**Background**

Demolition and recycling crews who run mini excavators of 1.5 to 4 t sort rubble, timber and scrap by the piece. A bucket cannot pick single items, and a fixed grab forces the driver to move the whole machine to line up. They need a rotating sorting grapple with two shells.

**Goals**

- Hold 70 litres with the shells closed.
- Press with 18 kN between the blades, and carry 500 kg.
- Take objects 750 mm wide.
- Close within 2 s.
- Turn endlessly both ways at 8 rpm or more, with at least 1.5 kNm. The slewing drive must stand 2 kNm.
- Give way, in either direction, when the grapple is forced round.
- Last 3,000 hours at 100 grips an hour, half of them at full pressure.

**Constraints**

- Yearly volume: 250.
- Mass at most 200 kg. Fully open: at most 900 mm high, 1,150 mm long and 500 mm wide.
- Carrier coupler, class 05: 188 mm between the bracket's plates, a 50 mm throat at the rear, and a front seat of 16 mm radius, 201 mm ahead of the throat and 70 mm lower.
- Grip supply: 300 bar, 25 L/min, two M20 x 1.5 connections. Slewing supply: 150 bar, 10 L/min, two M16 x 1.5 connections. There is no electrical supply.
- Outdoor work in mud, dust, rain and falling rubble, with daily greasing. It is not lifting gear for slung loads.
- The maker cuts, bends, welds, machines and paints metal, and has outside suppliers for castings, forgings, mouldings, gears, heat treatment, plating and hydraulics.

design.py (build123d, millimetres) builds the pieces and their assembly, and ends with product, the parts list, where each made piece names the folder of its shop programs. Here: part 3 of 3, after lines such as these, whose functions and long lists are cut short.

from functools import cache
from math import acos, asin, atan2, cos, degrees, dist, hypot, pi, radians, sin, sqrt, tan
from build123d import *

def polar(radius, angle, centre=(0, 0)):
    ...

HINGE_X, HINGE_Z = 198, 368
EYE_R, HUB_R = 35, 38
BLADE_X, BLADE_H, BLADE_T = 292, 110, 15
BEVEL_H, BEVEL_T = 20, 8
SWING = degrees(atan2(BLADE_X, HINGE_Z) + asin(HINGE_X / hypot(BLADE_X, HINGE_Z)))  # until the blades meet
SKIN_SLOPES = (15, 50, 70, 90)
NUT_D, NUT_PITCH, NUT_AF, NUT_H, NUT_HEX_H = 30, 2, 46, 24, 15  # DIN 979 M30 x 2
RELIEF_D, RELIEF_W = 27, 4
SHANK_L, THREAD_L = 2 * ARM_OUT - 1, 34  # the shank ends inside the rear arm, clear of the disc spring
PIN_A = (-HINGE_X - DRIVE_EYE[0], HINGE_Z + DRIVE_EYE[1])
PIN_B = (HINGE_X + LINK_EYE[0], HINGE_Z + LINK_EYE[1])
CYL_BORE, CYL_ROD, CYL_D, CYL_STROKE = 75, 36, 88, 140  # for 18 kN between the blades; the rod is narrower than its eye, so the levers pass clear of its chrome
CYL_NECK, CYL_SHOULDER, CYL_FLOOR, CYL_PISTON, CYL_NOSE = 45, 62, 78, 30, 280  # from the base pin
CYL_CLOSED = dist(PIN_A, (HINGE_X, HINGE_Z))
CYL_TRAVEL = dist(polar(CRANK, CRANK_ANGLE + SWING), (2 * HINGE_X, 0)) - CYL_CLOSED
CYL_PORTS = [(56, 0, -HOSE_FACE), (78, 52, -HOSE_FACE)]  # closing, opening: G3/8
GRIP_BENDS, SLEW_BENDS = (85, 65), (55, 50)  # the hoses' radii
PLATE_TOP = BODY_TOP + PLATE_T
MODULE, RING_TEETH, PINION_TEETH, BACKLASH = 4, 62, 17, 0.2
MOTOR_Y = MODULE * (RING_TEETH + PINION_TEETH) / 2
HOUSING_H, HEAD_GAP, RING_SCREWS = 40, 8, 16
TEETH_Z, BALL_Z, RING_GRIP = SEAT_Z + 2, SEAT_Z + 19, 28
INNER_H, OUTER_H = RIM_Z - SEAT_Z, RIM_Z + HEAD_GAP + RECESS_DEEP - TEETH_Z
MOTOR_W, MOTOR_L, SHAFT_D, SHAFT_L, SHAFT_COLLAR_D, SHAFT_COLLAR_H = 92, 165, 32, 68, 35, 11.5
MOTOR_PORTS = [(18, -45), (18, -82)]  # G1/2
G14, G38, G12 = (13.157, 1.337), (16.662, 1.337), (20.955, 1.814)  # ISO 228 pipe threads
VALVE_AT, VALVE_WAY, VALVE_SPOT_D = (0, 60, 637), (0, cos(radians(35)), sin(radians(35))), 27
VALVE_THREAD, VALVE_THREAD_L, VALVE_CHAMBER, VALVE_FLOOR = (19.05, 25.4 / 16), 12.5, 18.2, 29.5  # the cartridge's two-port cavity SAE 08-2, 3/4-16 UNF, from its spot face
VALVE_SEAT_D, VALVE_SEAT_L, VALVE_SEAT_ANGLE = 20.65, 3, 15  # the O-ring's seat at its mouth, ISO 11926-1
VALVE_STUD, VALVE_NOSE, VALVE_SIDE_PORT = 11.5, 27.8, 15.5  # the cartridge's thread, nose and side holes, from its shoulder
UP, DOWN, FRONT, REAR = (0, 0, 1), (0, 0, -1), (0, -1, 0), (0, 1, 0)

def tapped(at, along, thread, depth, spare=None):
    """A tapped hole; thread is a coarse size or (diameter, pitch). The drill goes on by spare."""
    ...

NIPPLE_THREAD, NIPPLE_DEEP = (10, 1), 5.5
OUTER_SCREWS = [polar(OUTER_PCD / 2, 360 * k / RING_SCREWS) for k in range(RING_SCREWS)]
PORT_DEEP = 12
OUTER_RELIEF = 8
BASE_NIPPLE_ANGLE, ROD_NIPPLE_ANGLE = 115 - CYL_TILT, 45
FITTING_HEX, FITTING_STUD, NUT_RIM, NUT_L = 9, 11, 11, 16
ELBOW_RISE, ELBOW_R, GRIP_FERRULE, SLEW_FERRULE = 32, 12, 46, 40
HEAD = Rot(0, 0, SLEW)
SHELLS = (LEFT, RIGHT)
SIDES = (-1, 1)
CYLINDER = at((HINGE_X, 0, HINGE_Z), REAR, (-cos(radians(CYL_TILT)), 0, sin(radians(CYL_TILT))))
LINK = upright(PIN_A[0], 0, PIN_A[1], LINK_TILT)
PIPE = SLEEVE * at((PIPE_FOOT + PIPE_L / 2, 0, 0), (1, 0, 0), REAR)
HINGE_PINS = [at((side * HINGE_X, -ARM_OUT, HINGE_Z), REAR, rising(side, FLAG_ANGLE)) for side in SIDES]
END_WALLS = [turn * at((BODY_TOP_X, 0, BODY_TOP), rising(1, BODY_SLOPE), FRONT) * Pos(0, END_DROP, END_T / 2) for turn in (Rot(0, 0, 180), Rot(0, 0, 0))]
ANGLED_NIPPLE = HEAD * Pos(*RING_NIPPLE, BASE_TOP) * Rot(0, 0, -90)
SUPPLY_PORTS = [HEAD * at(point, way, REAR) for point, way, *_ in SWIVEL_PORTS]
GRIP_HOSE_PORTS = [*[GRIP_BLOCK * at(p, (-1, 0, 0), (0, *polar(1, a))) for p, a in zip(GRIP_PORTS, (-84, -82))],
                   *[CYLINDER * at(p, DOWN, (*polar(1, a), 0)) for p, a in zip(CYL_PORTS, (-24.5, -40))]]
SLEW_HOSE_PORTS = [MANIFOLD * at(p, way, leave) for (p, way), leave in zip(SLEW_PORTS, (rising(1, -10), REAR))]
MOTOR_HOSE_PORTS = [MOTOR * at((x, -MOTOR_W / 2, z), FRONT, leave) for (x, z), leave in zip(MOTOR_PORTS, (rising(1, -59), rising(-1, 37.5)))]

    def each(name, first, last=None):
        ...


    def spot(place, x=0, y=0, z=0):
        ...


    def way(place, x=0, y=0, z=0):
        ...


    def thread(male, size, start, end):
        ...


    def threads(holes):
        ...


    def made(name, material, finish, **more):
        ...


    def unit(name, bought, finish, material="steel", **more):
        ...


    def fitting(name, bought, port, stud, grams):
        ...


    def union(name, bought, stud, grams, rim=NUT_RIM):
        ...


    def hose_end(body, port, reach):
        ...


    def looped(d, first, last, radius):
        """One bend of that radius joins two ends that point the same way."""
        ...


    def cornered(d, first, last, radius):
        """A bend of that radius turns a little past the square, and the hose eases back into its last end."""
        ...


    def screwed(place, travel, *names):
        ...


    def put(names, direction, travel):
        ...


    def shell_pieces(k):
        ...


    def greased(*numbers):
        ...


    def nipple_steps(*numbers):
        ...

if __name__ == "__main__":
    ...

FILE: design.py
    def shell_welds(k, levers):
        plates = each("Side plate", 2 * k - 1, 2 * k)
        return [*[[p, f"Spine tube-{k}", "weld"] for p in (*plates, *levers, *each("Outer arm", 2 * k - 1, 2 * k), f"Skin-{k}")],
                *[[p, f"Skin-{k}", "weld"] for p in (*plates, f"Blade-{k}")], *[[p, f"Blade-{k}", "weld"] for p in plates],
                [f"Flag catch-{k}", f"Outer arm-{SHELL_FRONT_ARM[k]}", "weld"], [f"Pin flag-{k}", f"Hinge pin-{k}", "weld"]]

    def shell_steps(k, levers, *between):
        shell, n = SHELLS[k - 1], 2 * k
        low, high = way(shell, z=-1), way(shell, z=1)
        return [{"put": [f"Spine tube-{k}"]}, put(levers[:1], low, 200), *between, put(levers[1:], high, 200), put([f"Outer arm-{n - 1}"], low, 110), put([f"Outer arm-{n}"], high, 110),
                put([f"Skin-{k}"], way(shell, *polar(1, -SKIN_SLOPES[0])), 80), put([f"Side plate-{n - 1}"], low, 40), put([f"Side plate-{n}"], high, 40),
                put([f"Blade-{k}"], way(shell, 1), 30), put([f"Flag catch-{k}"], FRONT, 20), put([f"Short bush-{n - 1}"], low, 40), put([f"Short bush-{n}"], high, 40)]

    S355, WEAR, C45 = "structural steel S355", "wear steel 450 HB", "steel C45"
    CRMO = "alloy steel 42CrMo4"  # bought quenched and tempered
    GREY, BLACK, ZINC, BRIGHT = "#c3c7cb paint", "#1d1e21 paint", "zinc steel", "bright steel"
    SLEWING_RING = "slewing ring 125 x 256 x 53, sealed four-point ball bearing, C0a 385 kN, outer gear module 4, 62 teeth, 42CrMo4, flanks and roots induction-hardened to 55 HRC"
    PINION_BEARING = "cylindrical roller bearing NUP1010, 50 x 80 x 16, C0 56 kN"
    ORBITAL_MOTOR = "hydraulic orbital motor 250 cm3, SAE A flange, 32 mm keyed shaft, 150 bar"
    GRIP_CYLINDER = "hydraulic cylinder 75/36 x 140, eyes with hardened bushes for 35 mm pins, end cushioning, 300 bar"
    RELIEF_VALVE = "bi-directional (dual cross-over) relief valve cartridge, direct acting, for cavity SAE 08-2, 3/4-16 UNF, 240 bar on both ports, 30 L/min, set to 170 bar nose to side and side to nose"
    LEFT_LEVERS, RIGHT_LEVERS = each("Drive lever", 2), each("Link lever", 2)
    SHELL_FRONT_ARM = {1: 1, 2: 4}
    GEAR_RATIO, BLADE_FORCE = RING_TEETH / PINION_TEETH, 18000
    GRIP_BAR, GRIP_FLOW, PISTON_AREA = 300, 25, pi * CYL_BORE**2 / 4  # flow in L/min
    PUSH, ROD_SPEED = round(GRIP_BAR / 10 * PISTON_AREA, -2), round(GRIP_FLOW * 1e6 / 60 / PISTON_AREA)
    OPENING = 2 * (HINGE_X + BLADE_X)
    PAYLOAD = 500
    NIPPLE_MALE = [thread(True, NIPPLE_THREAD, (0, 0, 0), (0, 0, -NIPPLE_DEEP))]
    eye_holes = lambda x, a: [tapped((*polar(EYE_R, a, (x, 0)), 0), (*polar(-1, a), 0), NIPPLE_THREAD, 8)]
    down_the_link = way(LINK, 520)

    product = {
        "name": "Rotating sorting grapple, 70 litres",
        "yearly": 250,
        "pieces": {
            **made("Head base", S355, GREY), **made("Hook plate", WEAR, GREY), **made("Front cross wall", S355, GREY), **made("Rear cross wall", S355, GREY),
            **made("Swivel stop", S355, GREY), **made("Type plate", "aluminium 5052-H32", "aluminium"), **made("Type plate frame", S355, GREY), **made("Filler ring", S355, ZINC),
            **made("Swivel housing", "aluminium 7075-T6", "aluminium"), **made("Swivel spindle", CRMO, "chrome"), **made("Swivel lid", S355, GREY),
            **made("Top thrust washer", "acetal (POM)", "black plastic"), **made("Foot thrust washer", "acetal (POM)", "black plastic"),
            **made("Transfer block", C45, ZINC), **made("Grip block", C45, ZINC),
            **made("Top plate", S355, GREY), **made("Ring housing", S355, GREY), **made("Pinion hood", S355, GREY), **made("Pinion lid", S355, GREY),
            **made("Motor pad", S355, GREY), **made("Pinion", "case-hardening steel 16MnCr5", "blackened steel"), **made("Bearing spacer", S355, "blackened steel"),
            **made("Body front wall", S355, GREY), **made("Body rear wall", S355, GREY), **made("End wall", S355, GREY), **made("Body floor", S355, GREY), **made("Keel", S355, GREY),
            **made("Screw block", S355, GREY), **made("Hinge boss", S355, GREY), **made("Front cover", S355, GREY), **made("Rear cover", S355, GREY),
            **made("Motor guard", "mild steel S235", GREY), **made("Guard floor", "mild steel S235", GREY),
            **made("Spine tube", S355, BLACK), **made("Skin", WEAR, BLACK), **made("Side plate", WEAR, BLACK), **made("Blade", WEAR, BLACK), **made("Outer arm", S355, BLACK),
            **made("Drive lever", S355, BLACK), **made("Link lever", S355, BLACK), **made("Spacer sleeve", S355, BLACK), **made("Grease pipe", S355, BLACK), **made("Flag catch", S355, BLACK),
            **made("Hinge pin", CRMO, "blackened steel", threads=[thread(True, (NUT_D, NUT_PITCH), (0, 0, SHANK_L + RELIEF_W), (0, 0, SHANK_L + THREAD_L))]), **made("Pin flag", S355, "blackened steel"),
            **made("Link bar", WEAR, BLACK), **made("Link tie", S355, BLACK), **made("Drive pin", CRMO, "blackened steel"), **made("Locking plate", S355, "blackened steel"),
            **made("Short pin", CRMO, "blackened steel"), **made("Locking collar", C45, "blackened steel"),
            **unit("Outer race", SLEWING_RING, BRIGHT, grams=6600, threads=[thread(False, 10, (*p, OUTER_H - OUTER_RELIEF), (*p, 0)) for p in OUTER_SCREWS]),
            **unit("Inner race", SLEWING_RING, BRIGHT, grams=4300),
            **unit("Motor", ORBITAL_MOTOR, "black paint", "cast iron", grams=7830,
                   threads=threads([tapped((x, -MOTOR_W / 2, z), REAR, G12, 15) for x, z in MOTOR_PORTS] + [tapped((0, 0, 7 - MOTOR_L), UP, G14, 14)])),
            **unit("Motor shaft", ORBITAL_MOTOR, BRIGHT, grams=740),
            **unit("Cylinder barrel", GRIP_CYLINDER, BLACK, grams=5910, threads=threads(eye_holes(0, BASE_NIPPLE_ANGLE) + [tapped(p, UP, G38, PORT_DEEP + 1) for p in CYL_PORTS])),
            **unit("Cylinder rod", GRIP_CYLINDER, "chrome", "steel, hard chromed", grams=3320, threads=threads(eye_holes(CYL_CLOSED, ROD_NIPPLE_ANGLE))),
            **unit("Bearing outer ring", PINION_BEARING, BRIGHT, grams=150), **unit("Bearing inner ring", PINION_BEARING, BRIGHT, grams=110),
            **unit("Key", "parallel key DIN6885 A 10 x 8 x 45, steel C45", BRIGHT, C45, grams=27),
            **unit("Long bush", "plain bush 35 x 42 x 60 with grease groove, bore 35.1 before pressing", "bronze", "phosphor bronze", grams=215),
            **unit("Short bush", "plain bush 35 x 42 x 30 with grease groove, bore 35.1 before pressing", "bronze", "phosphor bronze", grams=105),
            **unit("Large V-ring", "V-ring seal 250 L for shafts 233 to 260, 225 bore as sold, NBR", "black rubber", "rubber NBR", grams=30),
            **unit("Small V-ring", "V-ring seal 90 A for shafts 88 to 93, NBR", "black rubber", "rubber NBR", grams=12),
            **unit("Swivel seal", "rotary seal 60 x 67.5 x 3.2, PTFE ring on an NBR energiser, 300 bar", "black rubber", "rubber NBR", grams=4),
            "O-ring": {"bought": "ORING 11x2.5", "material": "rubber NBR"},
            **unit("Relief valve", RELIEF_VALVE, ZINC, grams=200, threads=[thread(True, VALVE_THREAD, (0, 0, -VALVE_SEAT_L), (0, 0, -VALVE_STUD))]),
            **fitting("Supply fitting", "hydraulic stud fitting 12S, G3/8 to M20 x 1.5, 630 bar", G38, 20, 62), **fitting("Grip fitting", "hydraulic stud fitting 12L, G3/8 to M18 x 1.5, 400 bar", G38, 18, 55),
            **fitting("Slew fitting", "hydraulic stud fitting 10L, G1/4 to M16 x 1.5, 400 bar", G14, 16, 38), **fitting("Motor fitting", "hydraulic stud fitting 10L, G1/2 to M16 x 1.5, 400 bar", G12, 16, 75),
            **union("Grip blanking cap", "blanking cap 12S, M20 x 1.5", 20, 50, rim=14), **union("Slew blanking cap", "blanking cap 10L, M16 x 1.5", 16, 28),
            **union("Grip hose end", "hydraulic hose end DN8, 90 degrees, union nut M18 x 1.5, on compact high-flex hose, 350 bar, least bend radius 55", 18, 90),
            **union("Slew hose end", "hydraulic hose end DN6, 90 degrees, union nut M16 x 1.5, on compact high-flex hose, 225 bar, least bend radius 40", 16, 70),
            **unit("Drain plug", "screw plug DIN908 G1/4, steel, hexagon socket 6", ZINC, grams=16, threads=[thread(True, G14, (0, 0, 0), (0, 0, -12))]),
            **unit("Grease nipple", "grease nipple M10x1, DIN 71412 A, straight", ZINC, grams=6, threads=NIPPLE_MALE),
            **unit("Angled nipple", "grease nipple M10x1, DIN 71412 C, 90 degrees", ZINC, grams=14, threads=NIPPLE_MALE),
            **unit("Nipple cap", "grease nipple cap with strap", "#e5352b plastic", "LDPE", grams=1),
            **unit("Disc spring", "disc spring 63 x 31 x 3.5, series A, 4.9 high when free, pressed to 4.75 (2300 N)", ZINC, "spring steel 51CrV4", grams=65),
            **unit("Castle nut", "low castle nut DIN 979 M30 x 2", "blackened steel", grams=160, threads=[thread(False, (NUT_D, NUT_PITCH), (0, 0, 0), (0, 0, NUT_H))]),
            **unit("Spring pin", "slotted spring pin ISO 8752 6 x 50, heavy duty", "blackened steel", "spring steel", grams=7),
            **unit("Channel plug", "ball expander sealing plug 5 x 5.5, 350 bar", ZINC, grams=1),
            **unit("Rotator washer", "wedge-lock washer pair M20, wide", GREY, grams=21), **unit("Motor washer", "wedge-lock washer pair M12", ZINC, grams=3),
            **unit("Locking plate washer", "wedge-lock washer pair M10", ZINC, grams=2), **unit("Locking washer", "wedge-lock washer pair M8", ZINC, grams=1.5),
            # Cap screws are class 12.9: M10 in the ring at 75 N m (45 kN, on bare faces), M20 at 350 N m. Lid bolts and button heads are 10.9. Screws without a lock washer get medium thread locker.
            "Head screw": {"bought": "ISO4762 M10x50", "finish": GREY}, "Ring screw": {"bought": "ISO4762 M10x45"},
            "Rotator screw": {"bought": "ISO4762 M20x50", "finish": GREY}, "Tie screw": {"bought": "ISO10642 M12x30"}, "Locking plate screw": {"bought": "ISO7380 M10x20"},
            "Motor screw": {"bought": "ISO4762 M12x35"}, "Transfer block screw": {"bought": "ISO4762 M8x45"},
            "Grip block screw": {"bought": "ISO4762 M8x80"}, "Lid bolt": {"bought": "ISO4017 M8x130", "finish": GREY}, "Cover bolt": {"bought": "ISO4017 M8x16"}, "Cover washer": {"bought": "ISO7089 M8"},
            "Locking bolt": {"bought": "ISO4017 M8x20"}, "Stop screw": {"bought": "ISO10642 M6x20", "finish": GREY},
            "Spindle dowel": {"bought": "ISO2338 8x20"}, "Clocking dowel": {"bought": "ISO2338 5x16"}, "Long rivet": {"bought": "RIVET 3x6"}, "Short rivet": {"bought": "RIVET 3x3.5"},
        },
        "bodies": {
            "head": ["Head base-1", *each("Hook plate", 2), "Front cross wall-1", "Rear cross wall-1", "Swivel stop-1", "Stop screw-1", *each("Head screw", RING_SCREWS), "Angled nipple-1",
                     "Nipple cap-11", "Type plate frame-1", "Type plate-1", *each("Long rivet", 4), "Outer race-1", "Filler ring-1", "Large V-ring-1", "Small V-ring-1", "Swivel housing-1", *each("Swivel seal", 5),
                     *each("Supply fitting", 2), *each("Grip blanking cap", 2), *each("Slew fitting", 2), *each("Slew blanking cap", 2), "Relief valve-1", *each("Channel plug", 2)],
            "body": ["Body front wall-1", "Body rear wall-1", *each("End wall", 2), "Body floor-1", "Keel-1", *each("Screw block", 4), *each("Hinge boss", 4), *each("Long bush", 4), *greased(1, 2, 3, 4, 10),
                     "Front cover-1", *each("Rear cover", 2), "Motor guard-1", "Guard floor-1", "Type plate-2", *each("Short rivet", 4), *each("Cover washer", 12), *each("Cover bolt", 12),
                     "Top plate-1", "Ring housing-1", "Pinion hood-1", "Pinion lid-1", *each("Rotator washer", 4), *each("Rotator screw", 4), "Inner race-1", *each("Ring screw", RING_SCREWS),
                     "Motor pad-1", "Motor-1", "Bearing outer ring-1", "Bearing spacer-1", "Drain plug-1", *each("Motor washer", 2), *each("Motor screw", 2), *each("Motor fitting", 2), *each("Slew hose end", 4), *each("Slew fitting", 3, 4),
                     "Swivel spindle-1", "Swivel lid-1", *each("Lid bolt", 2), "Top thrust washer-1", "Foot thrust washer-1", "Spindle dowel-1", "Clocking dowel-1", *each("O-ring", 6),
                     "Transfer block-1", *each("Transfer block screw", 4), "Grip block-1", *each("Grip block screw", 2), *each("Grip fitting", 2), *each("Grip hose end", 2)],
            "pinion": ["Pinion-1", "Motor shaft-1", "Key-1", "Bearing inner ring-1"],
            "left shell": [*shell_pieces(1), *LEFT_LEVERS, *greased(5, 6)],
            "right shell": [*shell_pieces(2), *RIGHT_LEVERS, "Spacer sleeve-1", "Grease pipe-1", *greased(7)],
            "link": [*each("Link bar", 2), "Link tie-1", *each("Tie screw", 2), "Drive pin-1", "Locking plate-1", *each("Locking plate washer", 2), *each("Locking plate screw", 2),
                     "Short pin-1", "Locking collar-1", "Locking washer-1", "Locking bolt-1"],
            "barrel": ["Cylinder barrel-1", *greased(8), *each("Grip fitting", 3, 4), *each("Grip hose end", 3, 4)],
            "rod": ["Cylinder rod-1", *greased(9)],
        },
        "joins": [  # all welds are MAG fillets, made in jigs; hinge bores, eyes and the seats of ring and motor are cut afterwards
            *[[p, "Head base-1", "weld"] for p in (*each("Hook plate", 2), "Front cross wall-1", "Rear cross wall-1")],
            *[[p, hook, "weld"] for p in ("Front cross wall-1", "Rear cross wall-1") for hook in each("Hook plate", 2)],
            *[[p, "Top plate-1", "weld"] for p in ("Ring housing-1", "Pinion hood-1", "Motor pad-1")], ["Pinion lid-1", "Pinion hood-1", "weld"], ["Pinion lid-1", "Ring housing-1", "weld"],
            *[[p, wall, "weld"] for wall, k in (("Body front wall-1", 1), ("Body rear wall-1", 2))
              for p in ("Body floor-1", *each("End wall", 2), f"Hinge boss-{k}", f"Hinge boss-{k + 2}", f"Screw block-{k}", f"Screw block-{k + 2}")],
            *[[f"End wall-{k}", boss, "weld"] for k in (1, 2) for boss in each("Hinge boss", 2 * k - 1, 2 * k)],
            ["Keel-1", "Body floor-1", "weld"], ["Guard floor-1", "Motor guard-1", "weld"], ["Type plate frame-1", "Rear cross wall-1", "weld"],
            *shell_welds(1, LEFT_LEVERS), *shell_welds(2, RIGHT_LEVERS),
            *[["Spacer sleeve-1", p, "weld"] for p in (*RIGHT_LEVERS, "Grease pipe-1")], ["Grease pipe-1", "Spine tube-2", "weld"],
            *[[bush, seat, "press"] for bush, seat in zip(each("Long bush", 4) + each("Short bush", 4), each("Hinge boss", 4) + LEFT_LEVERS + RIGHT_LEVERS)],
            *[[cap, seat, "press"] for cap, seat in zip(each("Nipple cap", 11), [*each("Grease nipple", 10), "Angled nipple-1"])],  # they snap on, and hang by their straps
            *[[f"Spring pin-{k}", f"Hinge pin-{k}", "press"] for k in (1, 2)], ["Bearing inner ring-1", "Pinion-1", "press"],
            *[[p, "Swivel housing-1", "crimp"] for p in each("Channel plug", 2)],  # slid in, then spread from inside by driving their balls home
            ["Large V-ring-1", "Filler ring-1", "press"], ["Small V-ring-1", "Swivel housing-1", "press"],  # stretched on
        ],
        "joints": [
            {"name": "slew", "type": "hinge", "on": "head", "moves": "body", "at": [0, 0, BALL_Z], "axis": list(UP)},
            {"name": "slew motor", "type": "hinge", "on": "body", "moves": "pinion", "at": [0, MOTOR_Y, PLATE_TOP], "axis": list(UP)},
            {"name": "left hinge", "type": "hinge", "on": "body", "moves": "left shell", "at": [-HINGE_X, 0, HINGE_Z], "axis": list(FRONT), "range": [0, round(SWING, 2)]},
            {"name": "right hinge", "type": "hinge", "on": "body", "moves": "right shell", "at": [HINGE_X, 0, HINGE_Z], "axis": list(REAR), "range": [0, round(SWING, 2)]},
            {"name": "link eye", "type": "hinge", "on": "left shell", "moves": "link", "at": [PIN_A[0], 0, PIN_A[1]], "axis": list(REAR)},
            {"name": "cylinder eye", "type": "hinge", "on": "body", "moves": "barrel", "at": [HINGE_X, 0, HINGE_Z], "axis": list(REAR)},  # on the right hinge pin, which turns with its shell
            {"name": "grip", "type": "slide", "on": "barrel", "moves": "rod", "at": spot(CYLINDER, CYL_NOSE), "axis": way(CYLINDER, 1), "range": [0, round(CYL_TRAVEL, 2)]},
        ],
        "loops": [{"between": ["rod", "link"], "at": [PIN_A[0], 0, PIN_A[1]], "axis": list(REAR)}, {"between": ["link", "right shell"], "at": [PIN_B[0], 0, PIN_B[1]], "axis": list(REAR)}],
        "couples": [{"follows": "slew motor", "drive": "slew", "ratio": GEAR_RATIO, "between": ["Pinion-1", "Outer race-1"]}],
        "stops": [{"joint": "grip", "at": 0, "between": ["Cylinder rod-1", "Cylinder barrel-1"]}, {"joint": "grip", "at": round(CYL_TRAVEL, 2), "between": ["Blade-1", "Blade-2"]}],
        # Slew: 250 cm3 at 150 bar gives 510 N m, and 37 rpm at 10 L/min; the gears take 62 : 17. Trapped oil holds the body, and it slips either way at 170 bar.
        # The teeth carry 14 kN on a face of 37: 1120 MPa on the hardened flanks, and 300 MPa at the pinion's root. Its bearing takes 29 kN at the motor's peak.
        # Grip: a bore of 75 at 300 bar pushes with 132.5 kN and runs 94 mm/s at 25 L/min. The closed shells hold 73 litres.
        # With both shells loaded, the tips press on each other with 20.1 kN when closed, 18.6 kN half open and 16.3 kN fully open.
        "drives": [{"joint": "slew", "by": ["Motor-1", "Motor shaft-1"], "rated": 1750, "peak": 2000, "speed": 60, "brake": False},
                   {"joint": "grip", "by": ["Cylinder barrel-1", "Cylinder rod-1"], "rated": PUSH, "peak": PUSH, "speed": ROD_SPEED, "brake": False}],
        "tools": [{"on": f"Blade-{k + 1}", "at": spot(shell, BLADE_X, BEVEL_H - HINGE_Z), "payload_kg": PAYLOAD / 2} for k, shell in enumerate(SHELLS)],
        # There are no electrics. The carrier's hoses take the place of the four blanking caps; its valves and lockout lever start and stop both circuits.
        # Grip, 300 bar, 25 L/min: supply fittings > the swivel's two upper grooves > transfer block > grip block > two DN8 hoses > cylinder.
        # The closing line is the left supply fitting, the top groove, the block's upper port and the cylinder's piston side. The carrier's valve holds the grip; the grapple is no lifting gear.
        # Slew, 150 bar, 10 L/min: slew fittings > the two lower grooves, bridged both ways by the relief valve (nose on slew right, side on slew left) > transfer block > two DN6 hoses > motor.
        "cables": [
            *[looped(15, hose_end("body", GRIP_HOSE_PORTS[k], GRIP_FERRULE), hose_end("barrel", GRIP_HOSE_PORTS[k + 2], GRIP_FERRULE), radius) for k, radius in enumerate(GRIP_BENDS)],  # closing, opening
            *[route(13, hose_end("body", port, SLEW_FERRULE), hose_end("body", motor_port, SLEW_FERRULE), radius)
              for route, port, motor_port, radius in zip((looped, cornered), SLEW_HOSE_PORTS, MOTOR_HOSE_PORTS, SLEW_BENDS)],
        ],
        # Each weldment is bored and painted before bushes, nipples or plates go on. Each hose is bought with its ends crimped on, and goes in with them
        "order": [
            {"group": "body", "steps": [{"put": ["Body floor-1"]}, put(["Keel-1"], DOWN, 30), put(["Body front wall-1", "Body rear wall-1"], UP, 30),
                                        put(["Hinge boss-1", "Hinge boss-3"], FRONT, 80), put(["Hinge boss-2", "Hinge boss-4"], REAR, 80),
                                        *[screwed(place, 30, f"End wall-{k + 1}") for k, place in enumerate(END_WALLS)], put(each("Screw block", 4), UP, 50),
                                        put(["Long bush-1", "Long bush-3"], FRONT, 80), put(["Long bush-2", "Long bush-4"], REAR, 80), *nipple_steps(1, 2, 3, 4)]},
            {"put": ["@body"]},
            {"group": "left shell", "steps": [
                *shell_steps(1, LEFT_LEVERS), *nipple_steps(5, 6),
                {"group": "cylinder", "steps": [{"put": ["Cylinder barrel-1", "Cylinder rod-1"]}, put(each("Grip fitting", 3, 4), FRONT, 30), put(each("Grip hose end", 3, 4), FRONT, 30), *nipple_steps(8, 9)]},
                put(["@cylinder"], (1, 0, 0), 100), put(["Drive pin-1"], REAR, 270)]},
            {"put": ["@left shell"], "path": [[-230, 0, 0], [0, 6, 40], [-330, 0, 0]]},
            {"put": ["Link bar-1"], "path": [[0, 28, 0], down_the_link]}, {"put": ["Link bar-2"], "path": [[0, -19, 0], [0, 0, -20], down_the_link]}, {"put": ["Locking plate-1"], "path": [down_the_link]},
            put(each("Locking plate washer", 2), REAR, 60), put(each("Locking plate screw", 2), REAR, 70),
            put(["Link tie-1"], DOWN, 70), put(["Tie screw-1"], REAR, 80), put(["Tie screw-2"], FRONT, 80),
            {"group": "right shell", "steps": shell_steps(2, RIGHT_LEVERS, put(["Spacer sleeve-1"], FRONT, 50), screwed(PIPE, 200, "Grease pipe-1")) + nipple_steps(7)},
            put(["@right shell"], (1, 0, 0), 250),
            *[step for k in (1, 2) for step in ({"group": f"hinge pin {k}", "steps": [{"put": [f"Hinge pin-{k}"]}, put([f"Pin flag-{k}"], FRONT, 30)]}, put([f"@hinge pin {k}"], FRONT, 380))],
            put(each("Disc spring", 2), REAR, 50), put(each("Castle nut", 2), REAR, 50),
            *[put([f"Spring pin-{k + 1}"], way(place, -1), 60) for k, place in enumerate(HINGE_PINS)],
            put(["Short pin-1"], REAR, 200), put(["Locking collar-1"], REAR, 60), put(["Locking washer-1"], REAR, 60), put(["Locking bolt-1"], REAR, 70),
            {"group": "rotator", "steps": [
                {"put": ["Top plate-1"]}, put(["Ring housing-1"], UP, 50), put(["Pinion hood-1"], UP, 50), put(["Pinion lid-1"], UP, 20), put(["Motor pad-1"], DOWN, 20),
                put(["Inner race-1", "Outer race-1"], UP, 60), put(each("Ring screw", RING_SCREWS), UP, 80),
                {"group": "transfer blocks", "steps": [
                    {"put": ["Grip block-1"]}, put(each("O-ring", 5, 6), (-1, 0, 0), 20), put(["Transfer block-1"], (-1, 0, 0), 30), put(each("Grip block screw", 2), (1, 0, 0), 100),
                    put(each("Grip fitting", 2), FRONT, 30), put(each("Grip hose end", 2), FRONT, 30),
                    *[screwed(place, 30, f"{name}-{k + shift}") for k, place in enumerate(SLEW_HOSE_PORTS) for name, shift in (("Slew fitting", 3), ("Slew hose end", 1))]]},
                put(["@transfer blocks"], DOWN, 80), put(each("Transfer block screw", 4), DOWN, 80),
                put(each("O-ring", 4), UP, 60), put(["Spindle dowel-1", "Clocking dowel-1"], UP, 60), put(["Foot thrust washer-1"], UP, 60), put(["Swivel spindle-1"], UP, 60),
                {"group": "swivel", "steps": [{"put": ["Swivel housing-1"]}, put(each("Swivel seal", 5), UP, 110), put(["Small V-ring-1"], DOWN, 30),  # the seals are folded in
                                              put(["Channel plug-1"], DOWN, 30), put(["Channel plug-2"], way(HEAD, y=1), 20)]},
                put(["@swivel"], UP, 130), put(["Top thrust washer-1"], UP, 20), put(["Swivel lid-1"], UP, 20), put(each("Lid bolt", 2), UP, 150),
                put(["Filler ring-1"], UP, 90), put(["Large V-ring-1"], UP, 90)]},
            put(["@rotator"], UP, 200), put(each("Rotator washer", 4), UP, 60), put(each("Rotator screw", 4), UP, 110),
            {"group": "head", "steps": [{"put": ["Head base-1"]}, put(each("Hook plate", 2), UP, 30), put(["Front cross wall-1", "Rear cross wall-1"], UP, 200),
                                        put(["Type plate frame-1"], way(HEAD, y=1), 20), put(["Type plate-1"], way(HEAD, y=1), 20), put(each("Long rivet", 4), way(HEAD, y=1), 20)]},
            put(["@head"], UP, 120),
            put([f"Head screw-{k}" for k in (3, 4, 5, 6, 7, 11, 12, 13, 14, 15)], UP, 70),
            {"put": [f"Head screw-{k}" for k in (1, 2, 16)], "path": [[0, 0, 50.5], way(HEAD, 60)]}, {"put": each("Head screw", 8, 10), "path": [[0, 0, 50.5], way(HEAD, -60)]},
            put(["Swivel stop-1"], UP, 120), put(["Stop screw-1"], way(HEAD, y=-1), 40), put(["Angled nipple-1"], UP, 30), put(["Nipple cap-11"], way(ANGLED_NIPPLE, 1), 14), *nipple_steps(10),
            {"put": ["Relief valve-1"], "path": [way(HEAD, *[30.5 * v for v in VALVE_WAY]), [0, 0, 100]]},
            *[screwed(place, 60, name) for place, pair in zip(SUPPLY_PORTS, (("Supply fitting-1", "Grip blanking cap-1"), ("Supply fitting-2", "Grip blanking cap-2"),
                                                                              ("Slew fitting-1", "Slew blanking cap-1"), ("Slew fitting-2", "Slew blanking cap-2"))) for name in pair],
            {"group": "pinion", "steps": [{"put": ["Pinion-1"]}, put(["Bearing inner ring-1", "Bearing outer ring-1"], DOWN, 30)]}, put(["@pinion"], DOWN, 80), put(["Bearing spacer-1"], DOWN, 30),
            {"group": "motor", "steps": [{"put": ["Motor-1", "Motor shaft-1"]}, put(["Key-1"], FRONT, 20), put(["Drain plug-1"], DOWN, 30), put(each("Motor fitting", 2), FRONT, 30)]},
            {"put": ["@motor"], "path": [[0, 0, -52], [0, 14, 0], [0, 0, -20], [0, 100, 0]]}, put(each("Motor washer", 2), DOWN, 170), put(each("Motor screw", 2), DOWN, 190),
            *[{"put": [p], "path": [[0, -15, 0], [170, 0, rise], [150, 0, 100]]} for p, rise in (("Slew hose end-4", 30), ("Slew hose end-3", 10))],
            *[{"put": [f"Rear cover-{k + 1}"], "path": [[3 * side, 0, 0], [0, 18, 0], [30 * side, 0, 0], [0, 110, 0]]} for k, side in enumerate(SIDES)],
            *[{"put": each(name, 5 + 2 * k, 6 + 2 * k), "path": [[0, 18, 0], [20 * side, 0, 0], [0, 110, 0]]} for k, side in enumerate(SIDES) for name in ("Cover washer", "Cover bolt")],
            {"group": "guard", "steps": [{"put": ["Motor guard-1"]}, put(["Guard floor-1"], DOWN, 20), put(["Type plate-2"], REAR, 20), put(each("Short rivet", 4), REAR, 20)]},
            put(["@guard"], REAR, 130), put(each("Cover washer", 9, 12), REAR, 20), put(each("Cover bolt", 9, 12), REAR, 30),
            put(["Front cover-1"], FRONT, 30), put(each("Cover washer", 4), FRONT, 20), put(each("Cover bolt", 4), FRONT, 30),
        ],
        "show": [{"move": {"grip": round(CYL_TRAVEL, 2)}, "seconds": 1.5}, {"move": {"slew": 180}, "seconds": 3}, {"move": {"grip": 0}, "seconds": 1.1}, {"move": {"slew": 135}, "seconds": 0.8}],
        "stands": False,  # it works hanging by its hooks; parked, it stands on its open blades
        "mounted": each("Hook plate", 2),
        "part_of": "mini excavator",
        "digs": [*each("Blade", 2), *each("Side plate", 4), *each("Skin", 2)],
        "carries": [{"on": each("Blade", 2), "newtons": 10 * PAYLOAD}],
        "spec": {
            "grams": 178000, "size": [None, None, 818],
            "mates": [["Supply fitting-1", "M20x1.5"], ["Supply fitting-2", "M20x1.5"], ["Slew fitting-1", "M16x1.5"], ["Slew fitting-2", "M16x1.5"]],
            # The left hinge takes the work of both shells, the right one's through the link.
            "work": [{"drive": "grip", "by": "fluid", "out": "left hinge", "travel": round(SWING), "newtons": round(BLADE_FORCE * OPENING / radians(SWING)), "rated": PUSH}],
            "loads": [*[{"on": f"Blade-{k + 1}", "newtons": BLADE_FORCE, "way": way(shell, 1), "at": spot(shell, BLADE_X, BEVEL_H - HINGE_Z)} for k, shell in enumerate(SHELLS)],
                      {"joint": "slew", "newton_metres": 2000}, {"in": "Swivel housing-1", "bar": 300}],
            "flows": [{"of": "hydraulic oil", "bar": bar, "in": spot(supply, z=FITTING_HEX), "out": spot(port, z=FITTING_HEX), "bore": bore}
                      for supply, port, bar, bore in zip(SUPPLY_PORTS, GRIP_HOSE_PORTS[:2] + SLEW_HOSE_PORTS, (GRIP_BAR, GRIP_BAR, 150, 150), (5, 5, 4, 4))],
        },
    }
